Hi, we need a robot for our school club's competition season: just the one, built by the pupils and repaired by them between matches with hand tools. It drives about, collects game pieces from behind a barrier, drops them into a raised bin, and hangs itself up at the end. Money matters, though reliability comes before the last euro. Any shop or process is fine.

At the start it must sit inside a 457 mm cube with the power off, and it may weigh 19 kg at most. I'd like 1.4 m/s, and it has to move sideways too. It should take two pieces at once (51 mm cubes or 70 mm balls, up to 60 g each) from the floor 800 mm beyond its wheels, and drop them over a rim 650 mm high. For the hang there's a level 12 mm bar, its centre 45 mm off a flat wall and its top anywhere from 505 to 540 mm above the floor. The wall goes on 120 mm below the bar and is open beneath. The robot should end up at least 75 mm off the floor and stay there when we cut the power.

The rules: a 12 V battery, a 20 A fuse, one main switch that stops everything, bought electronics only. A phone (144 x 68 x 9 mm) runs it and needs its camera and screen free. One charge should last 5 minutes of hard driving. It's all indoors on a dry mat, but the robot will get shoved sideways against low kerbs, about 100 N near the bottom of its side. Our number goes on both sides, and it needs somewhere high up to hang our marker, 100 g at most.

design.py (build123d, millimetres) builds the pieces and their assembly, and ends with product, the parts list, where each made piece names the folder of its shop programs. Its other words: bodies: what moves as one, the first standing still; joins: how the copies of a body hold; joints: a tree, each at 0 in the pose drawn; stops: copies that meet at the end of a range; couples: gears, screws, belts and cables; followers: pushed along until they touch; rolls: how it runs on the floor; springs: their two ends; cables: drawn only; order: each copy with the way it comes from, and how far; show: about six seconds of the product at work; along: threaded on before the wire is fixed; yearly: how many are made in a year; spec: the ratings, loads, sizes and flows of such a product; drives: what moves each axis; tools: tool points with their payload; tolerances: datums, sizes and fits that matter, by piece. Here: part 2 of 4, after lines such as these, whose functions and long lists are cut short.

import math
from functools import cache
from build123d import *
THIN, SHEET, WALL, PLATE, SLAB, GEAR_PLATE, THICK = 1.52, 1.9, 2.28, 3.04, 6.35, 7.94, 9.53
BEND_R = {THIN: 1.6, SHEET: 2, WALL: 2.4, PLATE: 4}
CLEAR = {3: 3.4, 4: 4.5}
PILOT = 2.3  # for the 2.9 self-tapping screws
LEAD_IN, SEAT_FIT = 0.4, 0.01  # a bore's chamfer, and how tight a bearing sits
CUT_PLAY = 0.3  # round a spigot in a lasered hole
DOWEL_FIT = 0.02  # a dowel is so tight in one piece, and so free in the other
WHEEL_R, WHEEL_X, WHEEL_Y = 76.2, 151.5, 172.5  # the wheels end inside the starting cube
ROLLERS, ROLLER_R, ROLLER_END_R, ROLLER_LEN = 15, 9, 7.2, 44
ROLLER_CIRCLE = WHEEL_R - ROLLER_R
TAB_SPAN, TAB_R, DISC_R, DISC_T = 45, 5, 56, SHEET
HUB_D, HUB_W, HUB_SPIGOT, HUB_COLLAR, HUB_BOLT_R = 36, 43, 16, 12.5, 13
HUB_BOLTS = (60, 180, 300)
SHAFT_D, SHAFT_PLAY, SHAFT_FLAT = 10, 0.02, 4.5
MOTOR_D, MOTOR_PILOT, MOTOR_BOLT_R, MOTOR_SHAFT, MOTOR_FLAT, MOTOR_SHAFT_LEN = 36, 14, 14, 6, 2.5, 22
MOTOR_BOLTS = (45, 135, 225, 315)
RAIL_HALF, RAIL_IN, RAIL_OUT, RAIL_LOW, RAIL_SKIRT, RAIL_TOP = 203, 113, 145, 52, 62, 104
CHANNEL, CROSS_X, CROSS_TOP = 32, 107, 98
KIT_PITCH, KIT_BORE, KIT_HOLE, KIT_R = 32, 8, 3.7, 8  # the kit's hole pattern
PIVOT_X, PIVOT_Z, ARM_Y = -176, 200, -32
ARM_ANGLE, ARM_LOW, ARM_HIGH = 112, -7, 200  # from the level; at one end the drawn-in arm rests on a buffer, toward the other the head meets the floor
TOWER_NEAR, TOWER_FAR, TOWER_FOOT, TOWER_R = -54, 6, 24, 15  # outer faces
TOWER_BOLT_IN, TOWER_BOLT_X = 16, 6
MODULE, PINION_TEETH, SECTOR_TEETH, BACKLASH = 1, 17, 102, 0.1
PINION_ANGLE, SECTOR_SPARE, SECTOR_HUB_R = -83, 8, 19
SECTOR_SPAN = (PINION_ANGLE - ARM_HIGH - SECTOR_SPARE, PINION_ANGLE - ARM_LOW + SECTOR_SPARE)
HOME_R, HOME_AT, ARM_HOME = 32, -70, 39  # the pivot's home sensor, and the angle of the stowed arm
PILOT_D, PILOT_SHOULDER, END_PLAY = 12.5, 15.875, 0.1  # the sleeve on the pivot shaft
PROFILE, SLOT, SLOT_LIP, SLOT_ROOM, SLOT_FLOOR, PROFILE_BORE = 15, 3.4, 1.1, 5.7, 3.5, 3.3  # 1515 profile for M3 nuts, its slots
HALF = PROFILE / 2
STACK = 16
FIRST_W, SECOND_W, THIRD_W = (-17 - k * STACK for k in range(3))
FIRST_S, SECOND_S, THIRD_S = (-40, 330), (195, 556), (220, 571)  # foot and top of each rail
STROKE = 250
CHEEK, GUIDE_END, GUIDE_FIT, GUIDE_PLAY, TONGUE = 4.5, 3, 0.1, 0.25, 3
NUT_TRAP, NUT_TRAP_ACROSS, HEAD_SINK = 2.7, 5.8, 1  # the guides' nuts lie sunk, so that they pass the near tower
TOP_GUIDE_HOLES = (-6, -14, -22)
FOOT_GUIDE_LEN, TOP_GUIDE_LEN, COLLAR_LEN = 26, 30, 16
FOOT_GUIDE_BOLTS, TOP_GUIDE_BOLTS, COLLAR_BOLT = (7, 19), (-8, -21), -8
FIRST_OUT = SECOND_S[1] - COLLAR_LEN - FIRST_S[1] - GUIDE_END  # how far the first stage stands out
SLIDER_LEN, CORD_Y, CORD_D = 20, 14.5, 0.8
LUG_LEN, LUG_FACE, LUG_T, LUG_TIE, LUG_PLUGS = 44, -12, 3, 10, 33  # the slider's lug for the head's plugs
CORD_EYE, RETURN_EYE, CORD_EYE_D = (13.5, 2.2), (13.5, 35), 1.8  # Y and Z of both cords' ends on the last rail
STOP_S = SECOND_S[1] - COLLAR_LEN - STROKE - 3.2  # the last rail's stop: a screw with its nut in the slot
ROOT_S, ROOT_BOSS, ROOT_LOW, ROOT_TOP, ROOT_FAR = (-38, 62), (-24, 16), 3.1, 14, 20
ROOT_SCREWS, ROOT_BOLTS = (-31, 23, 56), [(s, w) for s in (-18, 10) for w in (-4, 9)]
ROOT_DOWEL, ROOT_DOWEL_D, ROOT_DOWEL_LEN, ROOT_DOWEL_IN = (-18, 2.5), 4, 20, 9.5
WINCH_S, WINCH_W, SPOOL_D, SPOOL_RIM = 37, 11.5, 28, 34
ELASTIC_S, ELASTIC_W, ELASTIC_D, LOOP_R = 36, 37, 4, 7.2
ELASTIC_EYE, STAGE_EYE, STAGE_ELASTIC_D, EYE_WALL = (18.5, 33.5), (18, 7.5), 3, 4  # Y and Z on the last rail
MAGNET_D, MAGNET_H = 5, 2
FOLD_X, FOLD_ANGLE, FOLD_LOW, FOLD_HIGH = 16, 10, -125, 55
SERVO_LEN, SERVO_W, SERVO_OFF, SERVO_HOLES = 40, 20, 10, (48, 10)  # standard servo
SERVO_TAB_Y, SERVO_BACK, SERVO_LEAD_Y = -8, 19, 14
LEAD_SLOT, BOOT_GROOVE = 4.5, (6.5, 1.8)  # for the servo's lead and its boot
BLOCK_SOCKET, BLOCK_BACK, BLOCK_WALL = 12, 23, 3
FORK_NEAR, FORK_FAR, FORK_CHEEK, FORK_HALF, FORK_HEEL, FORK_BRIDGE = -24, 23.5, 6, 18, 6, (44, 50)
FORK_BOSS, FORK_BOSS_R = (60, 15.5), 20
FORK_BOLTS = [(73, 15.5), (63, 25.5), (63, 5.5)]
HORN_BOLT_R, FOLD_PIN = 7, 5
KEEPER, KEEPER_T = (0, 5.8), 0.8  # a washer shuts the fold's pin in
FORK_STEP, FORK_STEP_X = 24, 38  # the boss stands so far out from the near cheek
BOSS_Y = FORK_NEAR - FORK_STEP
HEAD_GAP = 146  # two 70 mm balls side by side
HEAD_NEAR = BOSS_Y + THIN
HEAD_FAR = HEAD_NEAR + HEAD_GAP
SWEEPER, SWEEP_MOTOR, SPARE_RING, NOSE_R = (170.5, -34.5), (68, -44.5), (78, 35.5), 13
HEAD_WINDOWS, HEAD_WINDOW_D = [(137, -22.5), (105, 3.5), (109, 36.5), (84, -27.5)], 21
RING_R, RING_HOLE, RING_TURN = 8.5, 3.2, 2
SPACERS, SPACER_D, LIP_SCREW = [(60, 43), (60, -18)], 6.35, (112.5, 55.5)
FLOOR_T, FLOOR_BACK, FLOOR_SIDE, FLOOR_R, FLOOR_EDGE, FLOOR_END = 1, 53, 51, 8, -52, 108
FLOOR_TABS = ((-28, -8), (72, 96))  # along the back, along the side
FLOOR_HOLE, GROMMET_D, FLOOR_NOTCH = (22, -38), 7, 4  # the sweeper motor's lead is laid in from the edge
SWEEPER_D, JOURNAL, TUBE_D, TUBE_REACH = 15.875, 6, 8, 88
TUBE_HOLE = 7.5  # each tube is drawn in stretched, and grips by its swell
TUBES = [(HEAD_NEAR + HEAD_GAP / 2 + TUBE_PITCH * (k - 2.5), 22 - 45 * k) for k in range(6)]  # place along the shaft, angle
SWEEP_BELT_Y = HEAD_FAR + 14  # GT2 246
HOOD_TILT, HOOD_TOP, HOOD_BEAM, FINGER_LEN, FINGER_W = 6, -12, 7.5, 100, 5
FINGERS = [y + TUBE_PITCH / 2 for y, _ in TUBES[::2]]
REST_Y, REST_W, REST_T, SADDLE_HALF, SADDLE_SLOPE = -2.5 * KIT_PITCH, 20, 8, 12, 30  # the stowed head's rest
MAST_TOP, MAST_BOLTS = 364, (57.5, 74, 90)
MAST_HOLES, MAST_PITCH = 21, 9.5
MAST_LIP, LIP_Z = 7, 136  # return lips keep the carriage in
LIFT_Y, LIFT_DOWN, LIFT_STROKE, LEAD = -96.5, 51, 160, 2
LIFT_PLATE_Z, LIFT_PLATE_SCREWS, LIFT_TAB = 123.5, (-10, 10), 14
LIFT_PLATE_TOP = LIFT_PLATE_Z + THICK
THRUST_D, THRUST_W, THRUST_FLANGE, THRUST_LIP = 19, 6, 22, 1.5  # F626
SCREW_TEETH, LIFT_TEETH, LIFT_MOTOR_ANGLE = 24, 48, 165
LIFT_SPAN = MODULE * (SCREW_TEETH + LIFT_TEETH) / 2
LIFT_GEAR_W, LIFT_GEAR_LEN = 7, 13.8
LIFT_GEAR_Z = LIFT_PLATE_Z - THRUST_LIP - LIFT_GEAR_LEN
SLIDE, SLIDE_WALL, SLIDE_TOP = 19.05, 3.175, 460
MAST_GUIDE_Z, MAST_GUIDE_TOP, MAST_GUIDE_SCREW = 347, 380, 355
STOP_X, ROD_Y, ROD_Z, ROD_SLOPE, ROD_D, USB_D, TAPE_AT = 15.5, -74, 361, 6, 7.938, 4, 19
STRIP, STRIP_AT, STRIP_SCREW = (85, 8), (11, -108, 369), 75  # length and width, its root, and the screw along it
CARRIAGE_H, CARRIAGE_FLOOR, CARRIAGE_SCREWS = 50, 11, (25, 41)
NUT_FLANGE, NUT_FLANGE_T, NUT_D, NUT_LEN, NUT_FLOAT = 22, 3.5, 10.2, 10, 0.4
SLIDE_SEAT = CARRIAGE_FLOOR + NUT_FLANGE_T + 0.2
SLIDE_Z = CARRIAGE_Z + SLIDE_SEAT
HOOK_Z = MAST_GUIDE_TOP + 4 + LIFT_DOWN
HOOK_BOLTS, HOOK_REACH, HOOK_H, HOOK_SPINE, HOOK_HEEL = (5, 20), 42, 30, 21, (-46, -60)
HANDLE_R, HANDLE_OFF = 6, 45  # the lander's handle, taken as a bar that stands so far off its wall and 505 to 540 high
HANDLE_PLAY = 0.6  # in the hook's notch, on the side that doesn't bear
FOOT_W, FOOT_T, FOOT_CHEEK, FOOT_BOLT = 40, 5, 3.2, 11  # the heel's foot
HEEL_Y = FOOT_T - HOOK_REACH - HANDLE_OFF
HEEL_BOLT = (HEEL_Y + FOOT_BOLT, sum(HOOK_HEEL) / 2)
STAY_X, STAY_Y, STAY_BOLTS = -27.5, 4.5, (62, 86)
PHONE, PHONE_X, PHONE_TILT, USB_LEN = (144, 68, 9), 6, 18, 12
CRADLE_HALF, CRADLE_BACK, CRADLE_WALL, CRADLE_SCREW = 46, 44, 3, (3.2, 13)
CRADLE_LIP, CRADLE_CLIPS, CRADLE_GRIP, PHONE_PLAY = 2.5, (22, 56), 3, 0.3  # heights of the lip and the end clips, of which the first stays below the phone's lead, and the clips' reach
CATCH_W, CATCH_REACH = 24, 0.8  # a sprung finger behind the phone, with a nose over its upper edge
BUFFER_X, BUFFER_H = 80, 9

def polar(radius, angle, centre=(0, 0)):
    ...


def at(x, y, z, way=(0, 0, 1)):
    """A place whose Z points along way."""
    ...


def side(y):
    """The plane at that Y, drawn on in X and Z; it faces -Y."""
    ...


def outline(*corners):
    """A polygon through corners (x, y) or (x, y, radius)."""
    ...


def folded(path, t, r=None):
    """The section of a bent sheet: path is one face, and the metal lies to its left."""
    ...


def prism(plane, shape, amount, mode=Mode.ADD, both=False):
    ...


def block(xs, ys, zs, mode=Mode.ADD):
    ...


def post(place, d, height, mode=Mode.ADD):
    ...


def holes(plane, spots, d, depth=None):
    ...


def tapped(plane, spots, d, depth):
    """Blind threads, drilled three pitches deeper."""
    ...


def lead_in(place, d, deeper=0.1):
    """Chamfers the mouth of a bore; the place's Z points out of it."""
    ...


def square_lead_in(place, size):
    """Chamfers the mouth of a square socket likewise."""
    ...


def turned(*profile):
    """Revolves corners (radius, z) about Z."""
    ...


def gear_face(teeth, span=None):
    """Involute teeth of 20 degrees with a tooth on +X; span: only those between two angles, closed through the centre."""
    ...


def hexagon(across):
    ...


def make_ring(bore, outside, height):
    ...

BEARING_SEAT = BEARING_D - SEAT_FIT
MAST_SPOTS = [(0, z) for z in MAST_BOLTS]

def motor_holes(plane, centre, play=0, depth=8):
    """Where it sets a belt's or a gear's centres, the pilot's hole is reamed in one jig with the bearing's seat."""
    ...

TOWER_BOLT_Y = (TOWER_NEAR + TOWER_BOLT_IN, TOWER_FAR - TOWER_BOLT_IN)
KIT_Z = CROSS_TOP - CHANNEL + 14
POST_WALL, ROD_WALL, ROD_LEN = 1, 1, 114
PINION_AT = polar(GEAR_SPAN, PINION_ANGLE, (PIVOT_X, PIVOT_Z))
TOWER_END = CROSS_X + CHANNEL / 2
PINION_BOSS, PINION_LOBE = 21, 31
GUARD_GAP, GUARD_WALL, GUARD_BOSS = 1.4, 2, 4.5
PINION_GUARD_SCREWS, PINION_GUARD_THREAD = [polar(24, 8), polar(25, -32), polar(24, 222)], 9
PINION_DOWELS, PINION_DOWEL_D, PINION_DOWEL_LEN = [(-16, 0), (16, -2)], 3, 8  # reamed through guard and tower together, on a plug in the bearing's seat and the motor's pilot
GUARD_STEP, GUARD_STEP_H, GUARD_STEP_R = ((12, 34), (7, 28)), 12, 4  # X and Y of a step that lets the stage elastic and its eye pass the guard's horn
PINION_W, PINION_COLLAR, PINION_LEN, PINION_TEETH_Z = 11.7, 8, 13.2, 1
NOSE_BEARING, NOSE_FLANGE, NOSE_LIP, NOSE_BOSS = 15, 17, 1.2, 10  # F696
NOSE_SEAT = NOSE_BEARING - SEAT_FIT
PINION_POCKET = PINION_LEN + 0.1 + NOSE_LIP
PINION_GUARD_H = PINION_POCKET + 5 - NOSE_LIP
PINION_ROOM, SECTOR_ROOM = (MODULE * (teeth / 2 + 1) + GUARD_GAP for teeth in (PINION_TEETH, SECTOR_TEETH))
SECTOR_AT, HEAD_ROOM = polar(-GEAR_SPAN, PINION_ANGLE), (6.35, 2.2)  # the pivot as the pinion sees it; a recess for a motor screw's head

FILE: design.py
def make_tower(far):
    """Lies on both crossmembers and carries one pivot bearing; the far one carries the motor too."""
    face, way = (TOWER_FAR, -1) if far else (TOWER_NEAR, 1)
    inner, knee, pivot = face + way * PLATE, CROSS_TOP + 9, (PIVOT_X, PIVOT_Z)
    foot = [(face, knee), (face, CROSS_TOP), (face + way * TOWER_FOOT, CROSS_TOP)]
    with BuildPart() as tower:
        prism(Plane.YZ, folded(foot[::way], PLATE), TOWER_END, both=True)
        with BuildSketch(side(max(face, inner))) as web:
            with BuildLine():
                Polyline(polar(TOWER_R, 30, pivot), (PIVOT_X + 52, CROSS_TOP + 38), (0, CROSS_TOP + 28), (TOWER_END, CROSS_TOP + 18), (TOWER_END, knee), (-TOWER_END, knee), (-TOWER_END, knee + 3))
                ThreePointArc(polar(TOWER_R, 30, pivot), polar(TOWER_R, 90, pivot), polar(TOWER_R, 200 if far else 160, pivot))
                if far:
                    RadiusArc(polar(TOWER_R, 200, pivot), polar(PINION_BOSS, 160, PINION_AT), 70)  # room for the winch motor
                    Line(polar(PINION_BOSS, 160, PINION_AT), polar(PINION_LOBE, 205, PINION_AT))
                    ThreePointArc(*[polar(PINION_LOBE, a, PINION_AT) for a in (205, 235, 265)])
                    Line(polar(PINION_LOBE, 265, PINION_AT), (-TOWER_END, knee + 3))
                else:
                    Polyline(polar(TOWER_R, 160, pivot), (PIVOT_X - 18, CROSS_TOP + 40), (-TOWER_END, knee + 3))
            make_face()
            for corner in [(PIVOT_X + 52, CROSS_TOP + 38)] + [(PIVOT_X - 18, CROSS_TOP + 40)] * (not far):
                fillet(web.vertices().sort_by_distance((*corner, 0))[0], 25)
        extrude(amount=PLATE)
        holes(side(face), [pivot], BEARING_SEAT)
        lead_in(at(PIVOT_X, face, PIVOT_Z, (0, -way, 0)), BEARING_SEAT)
        if far:
            motor_holes(side(inner), PINION_AT)
            with Locations(side(face) * Pos(*PINION_AT)):
                for spots, d in ((PINION_GUARD_SCREWS, CLEAR[4]), (PINION_DOWELS, PINION_DOWEL_D + DOWEL_FIT)):
                    with Locations(*spots):
                        Hole(d / 2)
        deck = Plane.XY.offset(CROSS_TOP + PLATE)
        holes(deck, [(i * CROSS_X + j * TOWER_BOLT_X, face + way * TOWER_BOLT_IN) for i in (-1, 1) for j in (-1, 1)], CLEAR[4], PLATE)
        if not far:
            holes(deck, [(x, face + TOWER_BOLT_IN) for x in (STAY_X, BUFFER_X)], CLEAR[4], PLATE)
    return tower.part


def make_near_tower():
    return make_tower(False)


def make_far_tower():
    return make_tower(True)


def pinion_guard_face():
    with BuildSketch() as shape:
        add(outline((-19, 20), (-22, -6, 10), (-27, -23, 6), (30, -21, 6), (30, 24)))
        with Locations(SECTOR_AT):
            Circle(SECTOR_ROOM, mode=Mode.SUBTRACT)
        Circle(NOSE_BOSS)
        corners = shape.vertices().filter_by(lambda v: v.Y > 0)
        fillet([v for v in corners if abs(math.hypot(v.X, v.Y) - NOSE_BOSS) < 0.01], 4)
        fillet([shape.vertices().sort_by_distance(p)[0] for p in ((-19, 20, 0), (30, 24, 0))], 1.5)
    return shape.face()


def make_pinion_guard():
    """Stands dowelled on the far tower round the pinion, shuts both nips of its mesh, and carries a bearing for the shaft's end."""
    foot = Plane.XY.rotated((180, 0, 0))
    under = lambda spots: [(x, -y) for x, y in spots]
    (left, right), (low, high) = GUARD_STEP
    with BuildPart() as guard:
        prism(Plane.XY, pinion_guard_face(), PINION_GUARD_H)
        post(Pos(), 2 * PINION_ROOM, PINION_POCKET, Mode.SUBTRACT)
        post(Pos(*SECTOR_AT), 2 * SECTOR_ROOM - 0.02, PINION_POCKET, Mode.SUBTRACT)
        prism(Plane.XY.offset(GUARD_STEP_H), outline((left, low, GUARD_STEP_R), (right, low), (right, high), (left, high)), PINION_GUARD_H, Mode.SUBTRACT)
        Hole(NOSE_SEAT / 2)
        lead_in(at(0, 0, PINION_POCKET, (0, 0, -1)), NOSE_SEAT)
        with BuildSketch():
            for a in MOTOR_BOLTS[:2]:
                SlotCenterToCenter(2 * MOTOR_BOLT_R, HEAD_ROOM[0], rotation=a)
        extrude(amount=HEAD_ROOM[1], mode=Mode.SUBTRACT)
        holes(foot, under(PINION_DOWELS), PINION_DOWEL_D - DOWEL_FIT)
        tapped(foot, under(PINION_GUARD_SCREWS), 4, PINION_GUARD_THREAD)
    return guard.part


D_BORE, D_FLAT = MOTOR_SHAFT + 2 * SHAFT_PLAY, MOTOR_FLAT + SHAFT_PLAY  # a broached bore and its flat


def make_pinion():
    """Keyed by its bore's flat, and set with retaining compound; it lies between the end of the shaft's flat (z = 0) and the inner ring of the guard's bearing."""
    with BuildPart() as pinion:
        prism(Plane.XY.offset(PINION_TEETH_Z), gear_face(PINION_TEETH), PINION_W)
        post(Pos(), PINION_COLLAR, PINION_LEN)
        with BuildSketch():
            Circle(D_BORE / 2)
            split(bisect_by=Plane.YZ.offset(D_FLAT), keep=Keep.BOTTOM)
        extrude(amount=PINION_LEN, mode=Mode.SUBTRACT)
        lead_in(at(0, 0, 0, (0, 0, -1)), MOTOR_SHAFT - 2 * LEAD_IN + 0.2, 0.4)
    return pinion.part


def make_spur_gear(teeth, width, length, hub, collar):
    """Teeth from z = 0, then a hub with a set screw on +X; collar: a step that touches only a bearing's inner ring."""
    with BuildPart() as gear:
        prism(Plane.XY, gear_face(teeth), width)
        turned((0, width), (hub / 2, width), (hub / 2, length - 0.9), (hub / 2 - 0.4, length - 0.5), *([(collar / 2, length - 0.5), (collar / 2, length), (0, length)] if collar else [(0, length - 0.5)]))
        Hole(MOTOR_SHAFT / 2)
        for mouth in (at(0, 0, 0, (0, 0, -1)), at(0, 0, length if collar else length - 0.5)):
            lead_in(mouth, MOTOR_SHAFT)
        holes(Plane.YZ.offset(hub / 2), [(0, (width + length - 0.5) / 2)], 4, hub / 2)
    return gear.part


# teeth, face width, length, hub, collar
SCREW_GEAR = (SCREW_TEETH, LIFT_GEAR_W, LIFT_GEAR_LEN, 16, 8)
LIFT_GEAR = (LIFT_TEETH, LIFT_GEAR_W, LIFT_GEAR_LEN, 16, 0)


def make_screw_gear():
    return make_spur_gear(*SCREW_GEAR)


def make_lift_gear():
    return make_spur_gear(*LIFT_GEAR)


SECTOR_MAGNET = polar(HOME_R, HOME_AT - ARM_HOME)


def sector_blank(rim):
    """The sector's outline, with its rim at that radius."""
    (first, last), mid = SECTOR_SPAN, sum(SECTOR_SPAN) / 2
    with BuildSketch() as blank:
        with BuildLine():
            ThreePointArc(polar(rim, first), polar(rim, mid), polar(rim, last))
            Line(polar(rim, last), polar(SECTOR_HUB_R, last + 55))
            ThreePointArc(polar(SECTOR_HUB_R, last + 55), polar(SECTOR_HUB_R, mid + 180), polar(SECTOR_HUB_R, first - 55))
            Line(polar(SECTOR_HUB_R, first - 55), polar(rim, first))
        make_face()
    return blank.face()


def make_sector_gear():
    with BuildPart() as sector:
        with BuildSketch():
            add(gear_face(SECTOR_TEETH, (SECTOR_SPAN[0] - 8, SECTOR_SPAN[1] + 8)))
            Circle(MODULE * SECTOR_TEETH / 2 - 3)
            add(sector_blank(MODULE * (SECTOR_TEETH / 2 + 1) + 0.01), mode=Mode.INTERSECT)
        extrude(amount=GEAR_PLATE)
        Hole(PILOT_D / 2)
        lead_in(at(0, 0, GEAR_PLATE), PILOT_D)
        holes(Plane.XY, ROOT_BOLTS, CLEAR[4])
        holes(Plane.XY, [ROOT_DOWEL], ROOT_DOWEL_D + DOWEL_FIT)
        holes(Plane.XY.rotated((180, 0, 0)), [(SECTOR_MAGNET[0], -SECTOR_MAGNET[1])], MAGNET_D + 0.1, MAGNET_H)
    return sector.part


ROOT_FOOT, ROOT_THREAD = FIRST_W + HALF, 11


def root_face(top=True):
    (a, b), (c, d) = ROOT_S, ROOT_BOSS
    if not top:
        return outline((c, ROOT_FOOT), (d, ROOT_FOOT), (d, ROOT_TOP, 3), (c, ROOT_TOP, 3))
    return outline((a, ROOT_FOOT), (b, ROOT_FOOT), (b, ROOT_LOW), (d, ROOT_LOW, 4.1), (d, ROOT_TOP, 3), (c, ROOT_TOP, 3), (c, ROOT_LOW, 4.1), (a, ROOT_LOW))


def make_arm_root():
    """Ties the first rail to the pivot shaft, the winch plate and the sector gear."""
    with BuildPart() as root:
        prism(side(HALF), root_face(), PROFILE)
        prism(side(ROOT_FAR), root_face(False), ROOT_FAR - HALF)
        holes(side(0), [(0, 0)], PILOT_D)
        holes(side(0), [ROOT_DOWEL], ROOT_DOWEL_D - DOWEL_FIT)
        lead_in(at(0, -HALF, 0, (0, -1, 0)), PILOT_D)
        tapped(Plane((0, ROOT_FAR, 0), x_dir=(1, 0, 0), z_dir=(0, 1, 0)), [(s, -w) for s, w in ROOT_BOLTS], 4, ROOT_THREAD)
        holes(Plane.XY.offset(ROOT_LOW), [(s, 0) for s in ROOT_SCREWS], CLEAR[3], ROOT_LOW - ROOT_FOOT)
        holes(Plane.XY.offset(ROOT_TOP), [(0, 0)], 5, ROOT_TOP)
    return root.part


PILOT_ENDS = (TOWER_NEAR + 4 + END_PLAY - ARM_Y, TOWER_FAR - 4 - END_PLAY - ARM_Y)  # at the bearings' inner rings
PILOT_R, SET_SCREW_HOLE = (PILOT_D - SHAFT_PLAY) / 2, 5.2


def make_pivot_sleeve():
    """Centres root, winch plate and sector on one bore, and keeps the arm between its bearings; the root's set screw passes through its wall on +X."""
    (near, far), r, shoulder = PILOT_ENDS, PILOT_R, PILOT_SHOULDER / 2
    with BuildPart() as sleeve:
        turned((0, near), (r, near), (r, near + 1), (shoulder, near + 1), (shoulder, -HALF), (r, -HALF), (r, far - 0.3), (r - 0.3, far), (0, far))
        Hole(SHAFT_D / 2)
        lead_in(at(0, 0, near, (0, 0, -1)), SHAFT_D)
        holes(Plane.YZ.offset(r), [(0, 0)], SET_SCREW_HOLE, r)
    return sleeve.part


FOOT_MAGNET = (16, STACK + 2)
EXTENSION_HOME = (SECOND_S[0] - FIRST_OUT + FOOT_MAGNET[0], SECOND_W + FOOT_MAGNET[1])  # where that magnet stands with the telescope drawn in


def make_winch_plate():
    """Carries the winch motor, the return elastic and, on a tab beside the first rail, the telescope's home sensor."""
    s, w = EXTENSION_HOME
    winch = (WINCH_S, WINCH_W)
    with BuildPart() as plate:
        prism(Plane.XY, outline((ROOT_BOSS[0], ROOT_FOOT, 3), (s - 11, ROOT_FOOT, 2), (s - 11, w - 6, 2), (s + 11, w - 6, 2), (s + 11, ROOT_FOOT, 2),
                                (WINCH_S + 20, ROOT_FOOT, 14), (WINCH_S + 20, WINCH_W + 14, 8), (ELASTIC_S, ELASTIC_W + 9, 6), (WINCH_S - 20, WINCH_W + 14, 8),
                                (WINCH_S - 24, ROOT_TOP + 1, 4), (ROOT_BOSS[0], ROOT_TOP + 1, 3)), PLATE)
        top = Plane.XY.offset(PLATE)
        holes(top, [(0, 0)], PILOT_D + CUT_PLAY)
        holes(top, [ROOT_DOWEL], ROOT_DOWEL_D + CUT_PLAY)
        holes(top, ROOT_BOLTS, CLEAR[4])
        motor_holes(top, winch, CUT_PLAY)
        holes(top, [(ELASTIC_S, ELASTIC_W)], 5)
    return plate.part


SPOOL_LEN, SPOOL_HUB, SPOOL_HUB_LEN, SPOOL_RIM_T = 16.5, 15, 7, 1
SPOOL_DRUM = (SPOOL_HUB_LEN + SPOOL_RIM_T, SPOOL_LEN - SPOOL_RIM_T)
KNOT_R, KNOT_D, CORD_HOLE, CORD_HOLE_IN = 10.2, 4.5, 1.5, 1  # each cord is knotted in a hole of the drum; one winds on as the other winds off, six turns together in one layer between the holes
CORD_HOLES = [(1, SPOOL_DRUM[0] + CORD_HOLE_IN), (-1, SPOOL_DRUM[1] - CORD_HOLE_IN)]  # side along Y, z


def make_spool():
    (low, high), rim, drum = SPOOL_DRUM, SPOOL_RIM / 2, SPOOL_D / 2
    with BuildPart() as spool:
        turned((0, 0), (SPOOL_HUB / 2 - 0.4, 0), (SPOOL_HUB / 2, 0.4), (SPOOL_HUB / 2, SPOOL_HUB_LEN), (rim, SPOOL_HUB_LEN), (rim, low), (drum, low), (drum, high), (rim, high), (rim, SPOOL_LEN), (0, SPOOL_LEN))
        Hole(MOTOR_SHAFT / 2)
        lead_in(at(0, 0, SPOOL_LEN), MOTOR_SHAFT)
        holes(Plane.YZ.offset(SPOOL_HUB / 2), [(0, SPOOL_HUB_LEN / 2)], 4, SPOOL_HUB / 2)
        for way, z in CORD_HOLES:
            holes(Plane.XY, [(0, way * KNOT_R)], KNOT_D)
            holes(at(0, way * drum, z, (0, way, 0)), [(0, 0)], CORD_HOLE, drum - KNOT_R)
    return spool.part


# ================================================================ telescope; each rail runs along X from its foot
def profile_corners():
    a, b, lip = SLOT / 2, SLOT_ROOM / 2, HALF - SLOT_LIP
    half = [(a, HALF), (a, lip), (b, lip), (b, SLOT_FLOOR + 0.45), (b - 0.45, SLOT_FLOOR)]
    face = [(HALF, HALF - 0.6), (HALF - 0.6, HALF), *half, *[(-x, y) for x, y in half[::-1]]]
    return [(x * c - y * s, x * s + y * c) for c, s in ((1, 0), (0, 1), (-1, 0), (0, -1)) for x, y in face]


END_THREAD = 15
FIRST_LEN, SECOND_LEN, THIRD_LEN = (top - foot for foot, top in (FIRST_S, SECOND_S, THIRD_S))
FIRST_HOLES = [FIRST_LEN + x for x in TOP_GUIDE_BOLTS]
SECOND_HOLES = [*FOOT_GUIDE_BOLTS, SECOND_LEN + COLLAR_BOLT]
THIRD_HOLES = [STOP_S - THIRD_S[0]]


def make_rail(length, cross_holes, tap_ends=False):
    with BuildPart() as rail:
        prism(Plane.YZ, outline(*profile_corners()), length)
        holes(Plane.YZ, [(0, 0)], PROFILE_BORE)
        holes(side(0), [(x, 0) for x in cross_holes], CLEAR[3])
        if tap_ends:
            for end in (at(0, 0, 0, (-1, 0, 0)), at(length, 0, 0, (1, 0, 0))):
                holes(end, [(0, 0)], 4, END_THREAD)
    return rail.part


def make_first_rail():
    return make_rail(FIRST_LEN, FIRST_HOLES)


def make_second_rail():
    return make_rail(SECOND_LEN, SECOND_HOLES)


def make_third_rail():
    return make_rail(THIRD_LEN, THIRD_HOLES, True)


OUTSIDE = HALF + CHEEK


def guide_body(length, way, back, front, bolts):
    """Caps a rail's end at X = 0 and reaches along it to X = length; its tongues run in the side slots of the rail at Z = way * STACK."""
    end, tongue, wide = -math.copysign(GUIDE_END, length), SLOT / 2 - GUIDE_PLAY, HALF + GUIDE_PLAY
    block((end, length), (-OUTSIDE, OUTSIDE), (-way * back, way * front))
    block((0, length), (-HALF - GUIDE_FIT, HALF + GUIDE_FIT), (-way * (HALF + GUIDE_FIT), way * STACK / 2), Mode.SUBTRACT)
    block((end, length), (-wide, wide), (way * (HALF + GUIDE_FIT), way * (STACK + wide)), Mode.SUBTRACT)
    for y in (-1, 1):
        tip, lead = y * (HALF - TONGUE), math.copysign(1, length)
        prism(Plane.XY.offset(way * STACK), outline((end, y * wide), (end, tip), (length - lead, tip), (length, tip + y), (length, y * wide)), tongue, both=True)
    holes(side(0), [(x, 0) for x in bolts], CLEAR[3])
    for x in bolts:
        prism(Plane(side(-OUTSIDE) * Pos(x)), hexagon(NUT_TRAP_ACROSS), -NUT_TRAP, Mode.SUBTRACT)
    if bolts[1:]:  # the second bolt carries no pulley
        holes(at(bolts[1], OUTSIDE, 0, (0, 1, 0)), [(0, 0)], 6.2, HEAD_SINK)


def make_foot_guide():
    with BuildPart() as guide:
        guide_body(FOOT_GUIDE_LEN, 1, HALF - 0.3, STACK + HALF - 1, FOOT_GUIDE_BOLTS)
        holes(at(FOOT_MAGNET[0], OUTSIDE, FOOT_MAGNET[1], (0, 1, 0)), [(0, 0)], MAGNET_D + 0.2, MAGNET_H)
        y, z = STAGE_EYE[0], STAGE_EYE[1] - STACK
        prism(Plane.YZ.offset(-GUIDE_END), outline((OUTSIDE - 3, 0), (OUTSIDE - 3, z), (y - 2, z - 4, 2), (y + 4, z - 4, 3), (y + 4, z + 4, 3), (OUTSIDE, 0)), EYE_WALL - 0.5)
        holes(Plane.YZ, [(y, z)], STAGE_ELASTIC_D + 1)
    return guide.part


def make_top_guide():
    stop = SECOND_S[0] + FOOT_GUIDE_LEN + STROKE - FIRST_OUT - FIRST_S[1]
    with BuildPart() as guide:
        guide_body(-TOP_GUIDE_LEN, -1, HALF + 3, STACK + HALF - 0.3, TOP_GUIDE_BOLTS)
        block((stop, -TOP_GUIDE_LEN), (HALF + GUIDE_PLAY, OUTSIDE), (-STACK, HALF))  # the first stage's outer stop
        holes(side(-OUTSIDE), [(x, -STACK / 2) for x in TOP_GUIDE_HOLES], 2.4, CHEEK)
    return guide.part


def make_collar_guide():
    with BuildPart() as guide:
        guide_body(-COLLAR_LEN, -1, HALF + 3, STACK + HALF + 5, [COLLAR_BOLT])
    return guide.part


def make_slider():
    """Screwed on the last rail's foot (X = 0); its T runs in the second rail's slot, the cord is knotted behind one lug, and another holds the coiled lead and its plugs."""
    neck, head, lip = SLOT / 2 - GUIDE_PLAY, SLOT_ROOM / 2 - GUIDE_PLAY, STACK - HALF + SLOT_LIP + GUIDE_PLAY
    with BuildPart() as slider:
        block((-SLIDER_LEN, 0), (-HALF, HALF), (-HALF, STACK - HALF - GUIDE_PLAY))
        tee = outline((-neck, HALF), (neck, HALF), (neck, lip), (head, lip), (head, lip + 1.9), (-head, lip + 1.9), (-head, lip), (-neck, lip))
        prism(Plane.YZ, tee, -SLIDER_LEN)
        block((-8, 0), (HALF, CORD_EYE[0] + 2.3), (CORD_EYE[1] - 3.2, CORD_EYE[1] + 3.2))
        holes(Plane.YZ, [CORD_EYE], CORD_EYE_D)
        back = LUG_FACE + LUG_T
        prism(side(0), outline((-12, -HALF), (-6, LUG_FACE), (LUG_LEN, LUG_FACE), (LUG_LEN, back), (0, back), (0, -HALF)), HALF, both=True)
        with Locations(at(-SLIDER_LEN, 0, 0, (-1, 0, 0))):
            CounterBoreHole(CLEAR[4] / 2, 4, 5)
    return slider.part


SERVO_SPOTS = [(i * SERVO_HOLES[1] / 2, SERVO_OFF + j * SERVO_HOLES[0] / 2) for i in (-1, 1) for j in (-1, 1)]
BLOCK_SEAT = 3.5


def make_servo_block():
    """Sits on the last rail's top (X = 0) and holds the servo across it."""
    w, room = SERVO_W / 2 + GUIDE_PLAY, HALF + 0.15
    with BuildPart() as mount:
        block((0, FOLD_X + w + BLOCK_WALL), (SERVO_TAB_Y, BLOCK_BACK), (SERVO_OFF - 28, SERVO_OFF + 28.5))
        block((-BLOCK_SOCKET, 3), (-OUTSIDE, BLOCK_BACK), (-13, SERVO_OFF + 18))
        fillet(mount.edges().filter_by(Axis.Y).group_by(Axis.X)[-1], 3)
        block((FOLD_X - w, FOLD_X + w), (SERVO_TAB_Y, SERVO_BACK + 0.4), (-SERVO_OFF - GUIDE_PLAY, SERVO_LEN - SERVO_OFF + GUIDE_PLAY), Mode.SUBTRACT)
        block((-BLOCK_SOCKET, 0), (-room, room), (-room, room), Mode.SUBTRACT)
        square_lead_in(Plane((-BLOCK_SOCKET, 0, 0), x_dir=(0, 1, 0), z_dir=(-1, 0, 0)), 2 * room)
        with Locations(at(FOLD_X - w, 0, 0, (1, 0, 0))):
            CounterBoreHole(CLEAR[4] / 2, 4.2, FOLD_X - w - BLOCK_SEAT)
        holes(side(SERVO_TAB_Y), [(FOLD_X + x, z) for x, z in SERVO_SPOTS], PILOT, 10)
        holes(side(SERVO_BACK), [(FOLD_X, 0)], FOLD_PIN + 0.35, 5)
        for wide, deep in ((LEAD_SLOT, SERVO_W), BOOT_GROOVE):  # open to the pocket's mouth
            block((FOLD_X - wide / 2, FOLD_X + wide / 2), (SERVO_TAB_Y, SERVO_LEAD_Y + 4), (0, -SERVO_OFF - GUIDE_PLAY - deep), Mode.SUBTRACT)
        for x, (y, z), d in ((0, ELASTIC_EYE, ELASTIC_D), (-BLOCK_SOCKET, STAGE_EYE, STAGE_ELASTIC_D), (0, RETURN_EYE, CORD_EYE_D - 1)):  # eyes with pockets for the knots
            holes(Plane.YZ.offset(x + EYE_WALL), [(y, z)], d + 1, EYE_WALL)
            block((x + EYE_WALL, x + EYE_WALL + d + 5), (y - d / 2 - 2, BLOCK_BACK), (z - d / 2 - 1.6, z + d + 3), Mode.SUBTRACT)
    return mount.part


# ================================================================ head; the fold is the Y axis
def make_fork():
    body = lambda end: outline((-FORK_HEEL - FORK_HALF, -FORK_HALF, FORK_HALF - 0.5), (end, -FORK_HALF), (end, FORK_HALF), (-FORK_HEEL - FORK_HALF, FORK_HALF, FORK_HALF - 0.5))
    with BuildPart() as fork:
        prism(side(FORK_NEAR), body(FORK_BRIDGE[1]), FORK_CHEEK)
        prism(side(FORK_FAR), body(FORK_BRIDGE[1]), -FORK_CHEEK)
        block(FORK_BRIDGE, (FORK_NEAR, FORK_FAR), (-FORK_HALF, FORK_HALF))
        block((FORK_STEP_X, FORK_BRIDGE[1]), (BOSS_Y - FORK_CHEEK, FORK_NEAR), (-FORK_HALF, FORK_HALF))
        post(at(FORK_BOSS[0], BOSS_Y, FORK_BOSS[1], (0, -1, 0)), 2 * FORK_BOSS_R, FORK_CHEEK)
        prism(side(BOSS_Y), outline((FORK_BRIDGE[1], -12), polar(FORK_BOSS_R, -85, FORK_BOSS), (FORK_BRIDGE[1], 0)), FORK_CHEEK)
        holes(side(BOSS_Y - FORK_CHEEK), FORK_BOLTS, CLEAR[3], FORK_CHEEK)
        with Locations(side(FORK_NEAR - FORK_CHEEK)), PolarLocations(HORN_BOLT_R, 4, 45):
            CounterBoreHole(CLEAR[3] / 2, 3.2, 1, FORK_CHEEK)
        for spot, d in (((0, 0), FOLD_PIN + 0.1), (KEEPER, PILOT)):
            holes(side(FORK_FAR), [spot], d, FORK_CHEEK)
    return fork.part


def make_head_plate():
    with BuildPart() as plate:
        with BuildSketch():
            with BuildLine():
                Polyline(polar(17, 180, SWEEP_MOTOR), (51, 54), (108, 59.5), (126, 58.5))
                ThreePointArc((126, 58.5), (144, 11), polar(NOSE_R, 42, SWEEPER))
                ThreePointArc(polar(NOSE_R, 42, SWEEPER), polar(NOSE_R, -40, SWEEPER), polar(NOSE_R, -108, SWEEPER))
                ThreePointArc(polar(NOSE_R, -108, SWEEPER), (120, -41.5), polar(17, -68, SWEEP_MOTOR))
                ThreePointArc(polar(17, -68, SWEEP_MOTOR), polar(17, -125, SWEEP_MOTOR), polar(17, 180, SWEEP_MOTOR))
            make_face()
            (a, b), (c, d) = FLOOR_TABS
            with Locations((FLOOR_BACK + FLOOR_T / 2, (a + b) / 2)):
                Rectangle(FLOOR_T + 0.5, b - a + 0.4, mode=Mode.SUBTRACT)
            with Locations(((c + d) / 2, FLOOR_SIDE - FLOOR_T / 2)):
                Rectangle(d - c + 0.4, FLOOR_T + 0.5, mode=Mode.SUBTRACT)
        extrude(amount=THIN)
        rings = [SWEEPER, SWEEP_MOTOR, SPARE_RING]
        holes(Plane.XY, HEAD_WINDOWS, HEAD_WINDOW_D)
        holes(Plane.XY, rings, KIT_BORE)
        holes(Plane.XY, [polar(RING_R, RING_TURN + 45 * k, c) for c in rings for k in range(8)], RING_HOLE)
        holes(Plane.XY, [*FORK_BOLTS, *SPACERS, LIP_SCREW], CLEAR[3])
    return plate.part


SPACER_THREAD = 8


def make_head_spacer():
    with BuildPart() as spacer:
        post(Pos(), SPACER_D, HEAD_GAP)
        chamfer(spacer.edges().filter_by(GeomType.CIRCLE), 0.3)
        for end in (at(0, 0, 0, (0, 0, -1)), at(0, 0, HEAD_GAP)):
            tapped(end, [(0, 0)], 3, SPACER_THREAD)
    return spacer.part


def make_head_floor():
    """Back and side of the pocket; its tabs stand in slots of both plates."""
    (a, b), (c, d) = FLOOR_TABS
    with BuildPart() as floor:
        prism(side(HEAD_FAR - 0.2), folded([(FLOOR_END, FLOOR_SIDE), (FLOOR_BACK, FLOOR_SIDE), (FLOOR_BACK, FLOOR_EDGE)], FLOOR_T, FLOOR_R), HEAD_GAP - 0.4)
        across = (HEAD_NEAR - THIN + 0.1, HEAD_FAR + THIN - 0.1)
        block((FLOOR_BACK, FLOOR_BACK + FLOOR_T), across, (a, b))
        block((c, d), across, (FLOOR_SIDE - FLOOR_T, FLOOR_SIDE))
        holes(Plane.YZ.offset(FLOOR_BACK), [FLOOR_HOLE], GROMMET_D)
        y, z = FLOOR_HOLE
        block((FLOOR_BACK, FLOOR_BACK + FLOOR_T), (y - FLOOR_NOTCH / 2, y + FLOOR_NOTCH / 2), (FLOOR_EDGE, z), Mode.SUBTRACT)
    return floor.part


def make_head_lip():
    """The scoop's edge: a ramp from the ground, whose crest keeps the load in. Its groove takes the floor's edge."""
    with BuildPart() as lip:
        groove = [(FLOOR_END - 3, FLOOR_SIDE + 0.3), (FLOOR_END + 0.3, FLOOR_SIDE + 0.3), (FLOOR_END + 0.3, FLOOR_SIDE - FLOOR_T - 0.3), (FLOOR_END - 3, FLOOR_SIDE - FLOOR_T - 0.3)]
        prism(Plane.XY, outline((FLOOR_END - 3, 48), (FLOOR_END, 48, 4), (130, 60.5), (130, 61.7), (FLOOR_END, 64.5, 1), (FLOOR_END - 3, 56), *groove), HEAD_GAP)
        holes(Plane.XY.offset(HEAD_GAP), [LIP_SCREW], PILOT, 10)
        holes(Plane.XY.rotated((180, 0, 0)), [(LIP_SCREW[0], -LIP_SCREW[1])], PILOT, 10)
    return lip.part

def make_head_hood():
    """Roofs the pocket with fingers between the tubes. It sits on a spacer, the Y axis, and its lugs lean on the floor's back."""
    tilt, top = math.radians(HOOD_TILT), HOOD_TOP
    back = lambda z: ((FLOOR_BACK + FLOOR_T + 0.1 - SPACERS[1][0] - z * math.sin(tilt)) / math.cos(tilt), z)
    lug = outline(back(top), (7, top), (7, 2), (2, 7), back(10))
    with BuildPart() as hood:
        prism(side(HEAD_FAR), outline(back(top), (7, top), (7, top + HOOD_BEAM), back(top + HOOD_BEAM)), HEAD_GAP)
        for y in (HEAD_NEAR + FINGER_W / 2, *FINGERS, HEAD_FAR - FINGER_W / 2):
            prism(side(y), lug, FINGER_W / 2, both=True)
        for y in FINGERS:
            prism(side(y), outline((0, top), (FINGER_LEN, top, 1), (FINGER_LEN, top + 5, 2), (12, top + 9), (7, 2), (0, 2)), FINGER_W / 2, both=True)
        holes(side(0), [(0, 0)], SPACER_D + 0.3)
    return hood.part


STOWED = Pos(PIVOT_X, ARM_Y, PIVOT_Z) * Rot(0, -ARM_HOME, 0) * Pos(THIRD_S[1] + FOLD_X - FIRST_OUT, 0, THIRD_W) * Rot(0, -FOLD_LOW, 0)
REST_X, REST_BOLTS = CROSS_X + CHANNEL / 2, [polar(KIT_R, a, (REST_Y, KIT_Z)) for a in MOTOR_BOLTS[::2]]


def make_head_rest():
    """Stands on the front crossmember; the stowed head's nose lies in its saddle, so that the arm stays in the starting cube without power"""
    x, _, nose = (STOWED * Pos(SWEEPER[0], 0, SWEEPER[1])).position
    slope, a, b = math.radians(SADDLE_SLOPE), REST_X, REST_X + REST_T
    low = nose - NOSE_R / math.cos(slope)
    high, foot = low + SADDLE_HALF * math.tan(slope), KIT_Z - 11
    with BuildPart() as rest:
        prism(side(REST_Y), outline((a, foot), (b, foot), (b, low - 16), (x + SADDLE_HALF, low - 2), (x + SADDLE_HALF, high), (x, low), (x - SADDLE_HALF, high), (x - SADDLE_HALF, low - 2),
                                    (a - 3, low - 16), (a - 14, CROSS_TOP), (a, CROSS_TOP)), REST_W / 2, both=True)
        holes(Plane.YZ.offset(b), REST_BOLTS, CLEAR[3], REST_T)
    return rest.part


BUSH_FLANGE, BUSH_LEN = 1.5, 3
SWEEPER_NEAR, SWEEPER_FAR = HEAD_NEAR + BUSH_FLANGE + 0.2, HEAD_FAR - BUSH_FLANGE - 0.2
SWEEPER_ENDS = (HEAD_NEAR - BUSH_LEN - 1, SWEEP_BELT_Y + 5)
SWEEPER_FLAT = (SWEEP_BELT_Y - 10, SWEEPER_ENDS[1])


def make_sweeper_shaft():
    r, j, (near, far) = SWEEPER_D / 2, (JOURNAL - SHAFT_PLAY) / 2, SWEEPER_ENDS
    with BuildPart() as shaft:
        turned((0, near), (j - 0.4, near), (j, near + 0.4), (j, SWEEPER_NEAR), (r - 0.5, SWEEPER_NEAR), (r, SWEEPER_NEAR + 0.5),
               (r, SWEEPER_FAR - 0.5), (r - 0.5, SWEEPER_FAR), (j, SWEEPER_FAR), (j, far - 0.4), (j - 0.4, far), (0, far))
        block((JOURNAL / 2 - 0.5, j), (-j, j), SWEEPER_FLAT, Mode.SUBTRACT)
        for z, angle in TUBES:
            holes(at(0, 0, z, (*polar(1, -angle), 0)), [(0, 0)], TUBE_HOLE)
    return shaft.part


BUSH_BORE, BUSH_SEAT, BUSH_RIM = JOURNAL + 0.1, KIT_BORE + 0.05, 12


def make_bush():
    """Its flange lies shut in between the head's plate and the shaft's shoulder."""
    with BuildPart() as bush:
        turned((BUSH_BORE / 2, -BUSH_FLANGE), (BUSH_RIM / 2, -BUSH_FLANGE), (BUSH_RIM / 2, 0), (BUSH_SEAT / 2, 0), (BUSH_SEAT / 2, BUSH_LEN - 0.3), (BUSH_SEAT / 2 - 0.3, BUSH_LEN), (BUSH_BORE / 2, BUSH_LEN))
        lead_in(at(0, 0, -BUSH_FLANGE, (0, 0, -1)), BUSH_BORE)
    return bush.part


# ================================================================ hanging lift; the lead screw is the Z axis
MAST_WEB = -RAIL_IN - LIFT_Y
MAST_OPEN, MAST_INNER = MAST_WEB + CHANNEL, CHANNEL / 2 - SHEET
LIFT_MOTOR_AT = polar(LIFT_SPAN, LIFT_MOTOR_ANGLE)
LIFT_PLATE_MID = LIFT_PLATE_Z + THICK / 2
NOTCH_Y, TAB_PLAY = -8.5, 0.1
THRUST_SEAT = THRUST_D - SEAT_FIT


def mast_section(fit=0):
    """The lipped channel, grown by fit all round."""
    w, lip, web, back = CHANNEL / 2 + fit, CHANNEL / 2 - MAST_LIP - fit, MAST_WEB - fit, MAST_OPEN + fit
    return folded([(-lip, back), (-w, back), (-w, web), (w, web), (w, back), (lip, back)], SHEET + 2 * fit, BEND_R[SHEET] - fit)


def make_mast():
    """A channel whose lips, from the lift plate up, carry the carriage when the robot hangs."""
    w, seat = CHANNEL / 2, LIFT_PLATE_TOP + TAB_PLAY
    with BuildPart() as mast:
        prism(Plane.XY.offset(RAIL_LOW), folded([(-w, MAST_OPEN), (-w, MAST_WEB), (w, MAST_WEB), (w, MAST_OPEN)], SHEET), LIP_Z - RAIL_LOW)
        block((-w, w), (MAST_OPEN - 5, MAST_OPEN), (seat, LIP_Z), Mode.SUBTRACT)  # the lips' bend reliefs
        prism(Plane.XY.offset(LIP_Z), mast_section(), MAST_TOP - LIP_Z)
        block((-LIFT_TAB / 2 - CUT_PLAY / 2, LIFT_TAB / 2 + CUT_PLAY / 2), (MAST_WEB, MAST_WEB + SHEET), (LIFT_PLATE_Z - TAB_PLAY, seat), Mode.SUBTRACT)
        web, rows = side(MAST_WEB), [MAST_GUIDE_Z - 7 - k * MAST_PITCH for k in range(MAST_HOLES)]
        holes(web, [(0, z) for z in rows], 5.5)
        holes(web, [(x, z - MAST_PITCH / 2) for z in rows for x in (-6.6, 6.6)], RING_HOLE)
        holes(web, MAST_SPOTS, CLEAR[4])
        block((-w, -MAST_INNER), (NOTCH_Y, MAST_OPEN), (LIFT_GUARD_Z - CUT_PLAY, seat), Mode.SUBTRACT)
        holes(Plane.YZ.offset(w), [(y, LIFT_PLATE_MID) for y in LIFT_PLATE_SCREWS], CLEAR[3], SHEET)
        holes(Plane.YZ.offset(-MAST_INNER), [(STAY_Y, z) for z in STAY_BOLTS], CLEAR[4], SHEET)
        holes(Plane.YZ, [(0, MAST_GUIDE_SCREW)], CLEAR[3])
    return mast.part


def make_mast_stay():
    """Ties the mast's foot to the near tower, and so takes the moment of the hanging robot."""
    face, bolt_y, bend = -CHANNEL / 2, TOWER_BOLT_Y[0] - LIFT_Y, CROSS_TOP - WALL - BEND_R[WALL]
    start, end, low = STAY_Y - 8, bolt_y + 9, STAY_BOLTS[0] - 7
    with BuildPart() as stay:
        prism(side(end), folded([(face, bend - 3), (face, CROSS_TOP), (STAY_X - 9, CROSS_TOP)], WALL), 18)
        prism(Plane.YZ.offset(face), outline((start, low, 4), (STAY_Y + 8, low, 4), (end, bend - 14, 4), (end, bend - 3), (end - 18, bend - 3), (STAY_Y + 8, bend), (start, bend, 4)), -WALL)
        holes(Plane.YZ.offset(face), [(STAY_Y, z) for z in STAY_BOLTS], CLEAR[4], WALL)
        holes(Plane.XY.offset(CROSS_TOP), [(STAY_X, bolt_y)], CLEAR[4], WALL)
    return stay.part


LIFT_PLATE_THREAD = 7
LIFT_GUARD_SCREWS, LIFT_GUARD_Z = [polar(31, a, LIFT_MOTOR_AT) for a in (135, 190)], LIFT_GEAR_Z - 3.3
GUARD_FLOOR = 1.6


def lift_plate_face():
    x, y = LIFT_MOTOR_AT
    return outline((MAST_INNER, -12.5), (MAST_INNER, 15), (x + 28, 15), (x + 23, y + 27.5, 18), (x - 25, y + 27.5, 4), (x - 36.5, y - 8, 4), (x - 15, y - 27.5, 18),
                   (x + 15, y - 27.5, 8), (x + 15, NOTCH_Y + 0.5, 2), (-13.5, NOTCH_Y + 0.5), (-13.5, -12.5),
                   (-LIFT_TAB / 2, -12.5), (-LIFT_TAB / 2, MAST_WEB - 1, 1), (LIFT_TAB / 2, MAST_WEB - 1, 1), (LIFT_TAB / 2, -12.5))


def make_lift_plate():
    """Carries the motor beside the mast, and inside it a flanged bearing from each face, so that thrust is held both ways. Its tab stands in the mast's web, and it is the lid of the gears' guard."""
    with BuildPart() as plate:
        prism(Plane.XY, lift_plate_face(), THICK)
        Hole(THRUST_SEAT / 2)
        for mouth in (at(0, 0, 0, (0, 0, -1)), at(0, 0, THICK)):
            lead_in(mouth, THRUST_SEAT)
        motor_holes(Plane.XY.offset(THICK), LIFT_MOTOR_AT, depth=THICK)
        holes(Plane.XY, LIFT_GUARD_SCREWS, CLEAR[3])
        tapped(Plane.YZ.offset(MAST_INNER), [(y, THICK / 2) for y in LIFT_PLATE_SCREWS], 3, LIFT_PLATE_THREAD)
    return plate.part


def make_lift_guard():
    """A cup round the lift's gears, screwed under the plate; a wall from it shuts the mast's open side. Z = 0 is its underside."""
    room, height, w, front = MODULE * (LIFT_TEETH / 2 + 1) + GUARD_GAP, LIFT_PLATE_Z - LIFT_GUARD_Z, CHANNEL / 2, MAST_OPEN + CUT_PLAY
    with BuildPart() as guard:
        post(Pos(*LIFT_MOTOR_AT), 2 * (room + GUARD_WALL), height)
        for spot in LIFT_GUARD_SCREWS:
            post(Pos(*spot), 2 * GUARD_BOSS, height)
        prism(Plane.XY, outline((-w, front), (w, front), (w, front + 4, 2), (-w, front + 14)), height)
        post(Pos(*LIFT_MOTOR_AT, GUARD_FLOOR), 2 * room, height, Mode.SUBTRACT)
        block((-w - CUT_PLAY, w), (MAST_WEB - w, front), (0, height), Mode.SUBTRACT)
        prism(Plane.XY.offset(GUARD_FLOOR), outline(LIFT_MOTOR_AT, *[polar(2 * room, a, LIFT_MOTOR_AT) for a in (-52, -20)]), height, Mode.SUBTRACT)
        block((-w - 1, -7), (NOTCH_Y + 0.5, front), (0, GUARD_FLOOR))
        holes(Plane.XY.offset(height), LIFT_GUARD_SCREWS, PILOT, 10)
    return guard.part


def square(size, mode, zs):
    block((-size / 2, size / 2), (-size / 2, size / 2), zs, mode)


CARRIAGE_MAGNET, CARRIAGE_BACK = 6, MAST_OPEN - SHEET - GUIDE_PLAY


def make_carriage():
    """Runs in the mast, behind its lips. The nut floats in a pocket between its floor and the slide's foot, so that the screw takes no side load."""
    w, web, ends, flats = MAST_INNER - GUIDE_PLAY, MAST_WEB + SHEET + GUIDE_PLAY, NUT_FLANGE / 2 + NUT_FLOAT, NUT_D / 2 + 0.1 + NUT_FLOAT
    with BuildPart() as carriage:
        prism(Plane.XY, outline((-w, web, 2.2), (w, web, 2.2), (w, CARRIAGE_BACK, 2.2), (-w, CARRIAGE_BACK, 2.2)), CARRIAGE_H)
        chamfer(carriage.edges().group_by(Axis.Z)[0], 0.6)
        square(SLIDE + 0.2, Mode.SUBTRACT, (SLIDE_SEAT, CARRIAGE_H))
        square_lead_in(Plane.XY.offset(CARRIAGE_H), SLIDE + 0.2)
        block((-ends, ends), (-flats, flats), (CARRIAGE_FLOOR, CARRIAGE_H), Mode.SUBTRACT)
        Hole(NUT_D / 2 + NUT_FLOAT)
        for z in CARRIAGE_SCREWS:
            holes(at(0, CARRIAGE_BACK, z, (0, 1, 0)), [(0, 0)], CLEAR[4], 6)
        holes(Plane.YZ.offset(w), [(0, CARRIAGE_MAGNET)], MAGNET_D + 0.2, MAGNET_H)
    return carriage.part


SLIDE_LEN = SLIDE_TOP - SLIDE_Z
SLIDE_BOLTS = [HOOK_Z + z - SLIDE_Z for z in HOOK_BOLTS]
SLIDE_THREADS = {4: [(0, z - SLIDE_SEAT) for z in CARRIAGE_SCREWS], 3: [(i * CRADLE_SCREW[0], HOOK_Z + CRADLE_SCREW[1] - SLIDE_Z) for i in (-1, 1)]}


def make_slide():
    with BuildPart() as slide:
        square(SLIDE, Mode.ADD, (0, SLIDE_LEN))
        square(SLIDE - 2 * SLIDE_WALL, Mode.SUBTRACT, (0, SLIDE_LEN))
        holes(Plane.YZ, [(0, z) for z in SLIDE_BOLTS], CLEAR[4])
        for d, spots in SLIDE_THREADS.items():
            holes(side(SLIDE / 2 - SLIDE_WALL), spots, d, SLIDE_WALL)
    return slide.part


ROD = Pos(0, ROD_Y - LIFT_Y, ROD_Z) * Rot(0, 90 - ROD_SLOPE, 0)
SLEEVE, SLEEVE_FIT = CHANNEL / 2 + 2.5, 0.15
STRIP_SEAT = Pos(STRIP_AT[0], STRIP_AT[1] - LIFT_Y, STRIP_AT[2])


def make_mast_guide():
    """Caps the mast and guides the slide; a lug behind it holds the rod for the phone's lead, and a slot the side strip."""
    w, low, top = CHANNEL / 2, MAST_GUIDE_Z, MAST_GUIDE_TOP
    with BuildPart() as guide:
        block((-SLEEVE, SLEEVE), (MAST_WEB - 2.5, ROD_Y - LIFT_Y + 6.5), (low, MAST_TOP))
        block((-21, 21), (MAST_WEB - 2.5, ROD_Y - LIFT_Y + 6.5), (MAST_TOP, top))
        fillet(guide.edges().filter_by(Axis.Z), 1.5)
        prism(Plane.XY.offset(low), mast_section(SLEEVE_FIT), MAST_TOP - low, Mode.SUBTRACT)
        square(SLIDE + 2 * GUIDE_PLAY, Mode.SUBTRACT, (low, top))
        square_lead_in(Plane((0, 0, low), x_dir=(1, 0, 0), z_dir=(0, 0, -1)), SLIDE + 2 * GUIDE_PLAY)
        for way in (-1, 1):
            for d, depth in ((6.4, SLEEVE - w), (4, SLEEVE)):  # for a screw's head, and for its insert
                holes(at(way * SLEEVE, 0, MAST_GUIDE_SCREW, (way, 0, 0)), [(0, 0)], d, depth)
        holes(Plane.XY.offset(top), [(i * STOP_X, 0) for i in (-1, 1)], 5, 12)
        holes(ROD, [(0, 0)], ROD_D + 0.2)
        with Locations(STRIP_SEAT):
            Box(STRIP[0], STRIP[1] + 0.3, THIN + 0.3, align=(Align.MIN, Align.CENTER, Align.MIN), mode=Mode.SUBTRACT)
    return guide.part


def make_lead_rod():
    return make_ring(ROD_D - 2 * ROD_WALL, ROD_D, ROD_LEN)


def make_side_strip():
    """Stands out from the mast guide, with a screw at its tip to hang the team's marker on."""
    with BuildPart() as strip:
        length, width = STRIP
        prism(Plane.XY, outline((0, -width / 2), (length, -width / 2, 3), (length, width / 2, 3), (0, width / 2)), THIN)
        holes(Plane.XY, [(STRIP_SCREW, 0)], CLEAR[3])
    return strip.part


def hook_face():
    """A C, drawn in Y and Z: its notch comes down on the lander's handle, and its heel leans on the wall, so that the robot hangs level."""
    r, tip, wall, (upper, lower) = HANDLE_R, -HOOK_REACH - HANDLE_R - 10, HEEL_Y, HOOK_HEEL
    throat = -HOOK_REACH + r + HANDLE_PLAY
    return outline((SLIDE / 2, 0), (SLIDE / 2, HOOK_H - 4, 2), (-20, HOOK_H, 20), (tip, HOOK_H, 10), (tip, 0, 2), (-HOOK_REACH - r - 2, 0), (-HOOK_REACH - r, 4),
                   (-HOOK_REACH - r, 17, r - 0.5), (throat, 17, r - 0.5), (throat, upper + 6, 8), (wall, upper, 1), (wall, lower, 1), (-HOOK_SPINE, lower, 12), (-HOOK_SPINE, 0, 2))


def make_hook():
    with BuildPart() as hook:
        prism(Plane.XY, hook_face(), SLAB)
        holes(Plane.XY, [(0, z) for z in HOOK_BOLTS], 4)
        holes(Plane.XY, [HEEL_BOLT], CLEAR[3])
    return hook.part


FOOT_HALF = SLAB / 2 + 0.1 + FOOT_CHEEK


def make_heel_foot():
    """Spreads the heel over the lander's wall, so that the hanging robot can't slew. Its thickness is printed to suit the handle's stand-off"""
    (upper, lower), wall, end = HOOK_HEEL, HEEL_Y - FOOT_T, HEEL_BOLT[0] + 5
    half = [(FOOT_W / 2, wall, 1), (FOOT_W / 2, HEEL_Y), (FOOT_HALF, HEEL_Y + 6), (FOOT_HALF, end)]
    with BuildPart() as foot:
        prism(Plane.XY.offset(lower - 3), outline(*half, *[(-x, *rest) for x, *rest in half[::-1]]), upper - lower + 5)
        block((FOOT_CHEEK - FOOT_HALF, FOOT_HALF - FOOT_CHEEK), (HEEL_Y, end), (lower, 0), Mode.SUBTRACT)
        holes(Plane.YZ, [HEEL_BOLT], CLEAR[3])
    return foot.part


PHONE_SEAT = Pos(0, SLIDE / 2 + 11, 4) * Rot(PHONE_TILT, 0, 0)  # the phone's lower rear edge, on the cradle


def make_phone_cradle():
    """A shelf with a lip, a back with a sprung catch, and a clip at each end. The phone slides down into the clips until the catch snaps over it, with its camera beside the back and its screen free; z = 0 is level with the hook's underside."""
    t, (length, width, thick), face = CRADLE_WALL, PHONE, SLIDE / 2
    seat, front = Plane(PHONE_SEAT * Location(Plane.YZ)), thick + PHONE_PLAY
    left, right = (PHONE_X + i * (length / 2 + PHONE_PLAY) for i in (-1, 1))
    with BuildPart() as cradle:
        prism(seat, outline((-t, -t), (front + t, -t), (front + t, CRADLE_LIP), (front, CRADLE_LIP), (front, 0), (0, 0), (0, CRADLE_BACK), (-t, CRADLE_BACK)), CRADLE_HALF, both=True)
        prism(seat.offset(left), outline((-t, 0), (0, 0), (0, CRADLE_CLIPS[0]), (-t, CRADLE_CLIPS[0])), right - left)
        for x, top in zip((left - t, right - CRADLE_GRIP), CRADLE_CLIPS):
            prism(seat.offset(x), outline((-t, 0), (front + t, 0), (front + t, top, 2), (-t, top)), t + CRADLE_GRIP)
        prism(seat.offset(left), outline((0, 0), (front, 0), (front, width), (0, width)), right - left, Mode.SUBTRACT)  # the phone's room
        over = width + PHONE_PLAY
        prism(seat, outline((-t, 0), (0, 0), (0, over), (CATCH_REACH, over), (CATCH_REACH, over + 0.4), (-0.6, over + 1.8), (-t, over + 1.8)), CATCH_W / 2, both=True)
        prism(Plane.YZ, outline((face, 0), (face + 22, 0), (face + 22, 6), (face + 11, 3), (face + 8, 7), (face + t, 7), (face + t, 17), (face, 17)), face - 1, both=True)
        spots = [(i * CRADLE_SCREW[0], CRADLE_SCREW[1]) for i in (-1, 1)]
        holes(side(face), spots, CLEAR[3], t)
        with BuildSketch(side(face + t)):
            with Locations((0, CRADLE_SCREW[1] + 0.5)):
                RectangleRounded(2 * CRADLE_SCREW[0] + 7.6, 8.6, 1.5)
        extrude(amount=-25, mode=Mode.SUBTRACT)
    return cradle.part


# ================================================================ where things stand
X, Y, Z = Vector(1, 0, 0), Vector(0, 1, 0), Vector(0, 0, 1)
FLIP = Rot(180, 0, 0)
SIDES = [Rot(0, 0, 0), Rot(0, 0, 180)]  # near, far
ARM = Pos(PIVOT_X, ARM_Y, PIVOT_Z) * Rot(0, -ARM_ANGLE, 0)
FIRST, SECOND, THIRD = (ARM * Pos(s[0], 0, w) for s, w in ((FIRST_S, FIRST_W), (SECOND_S, SECOND_W), (THIRD_S, THIRD_W)))
FIRST_TOP, SECOND_TOP, THIRD_TOP = FIRST * Pos(FIRST_LEN), SECOND * Pos(SECOND_LEN), THIRD * Pos(THIRD_LEN)
FOLD = THIRD_TOP * Pos(FOLD_X)
HEAD = FOLD * Rot(0, -FOLD_ANGLE, 0)
LIFT = Pos(0, LIFT_Y, 0)


def on(frame, spot, y, way):
    """A place at spot (X, Z) and that Y of a frame, with its Z along way * Y and its X along the frame's."""
    return frame * Location(Plane((spot[0], y, spot[1]), x_dir=(1, 0, 0), z_dir=(0, way, 0)))


def radial(place, r, z):
    """A set screw's place: r out along X, at that z."""
    return place * Pos(r, 0, z) * Rot(0, 90, 0)


def behind(places, grip):
    """The nuts of bolts that pass through grip."""
    return [p * Pos(0, 0, -grip) * FLIP for p in places]


def motor_screws(face, grip):
    return [face * Pos(*polar(MOTOR_BOLT_R, a), grip) for a in MOTOR_BOLTS]


# Wheels: near rear, near front, far rear, far front. Z points outboard, X to the floor.
CORNERS = {"near rear": (-1, -1), "near front": (1, -1), "far rear": (-1, 1), "far front": (1, 1)}
HANDS = [i * j for i, j in CORNERS.values()]


def axles(x, y):
    return [Location(Plane((i * x, j * y, WHEEL_R), x_dir=(0, 0, -1), z_dir=(0, j, 0))) for i, j in CORNERS.values()]


wheels = axles(WHEEL_X, WHEEL_Y)
wheel_faces = [w * turn * Pos(0, 0, HUB_W / 2) for w in wheels for turn in (Pos(), FLIP)]
rollers = [w * Rot(0, 0, k * 360 / ROLLERS) * Pos(ROLLER_CIRCLE) * Rot(-45 * hand, 0, 0) for w, hand in zip(wheels, HANDS) for k in range(ROLLERS)]
roller_screws = [r * Pos(0, 0, TAB_SPAN / 2 + DISC_T) for r in rollers]
hub_screws = [f * Pos(*polar(HUB_BOLT_R, a), DISC_T) for f in wheel_faces for a in HUB_BOLTS]
axle_bearings = [p for outer, inner in zip(axles(WHEEL_X, RAIL_OUT), axles(WHEEL_X, RAIL_IN)) for p in (outer, inner * FLIP)]
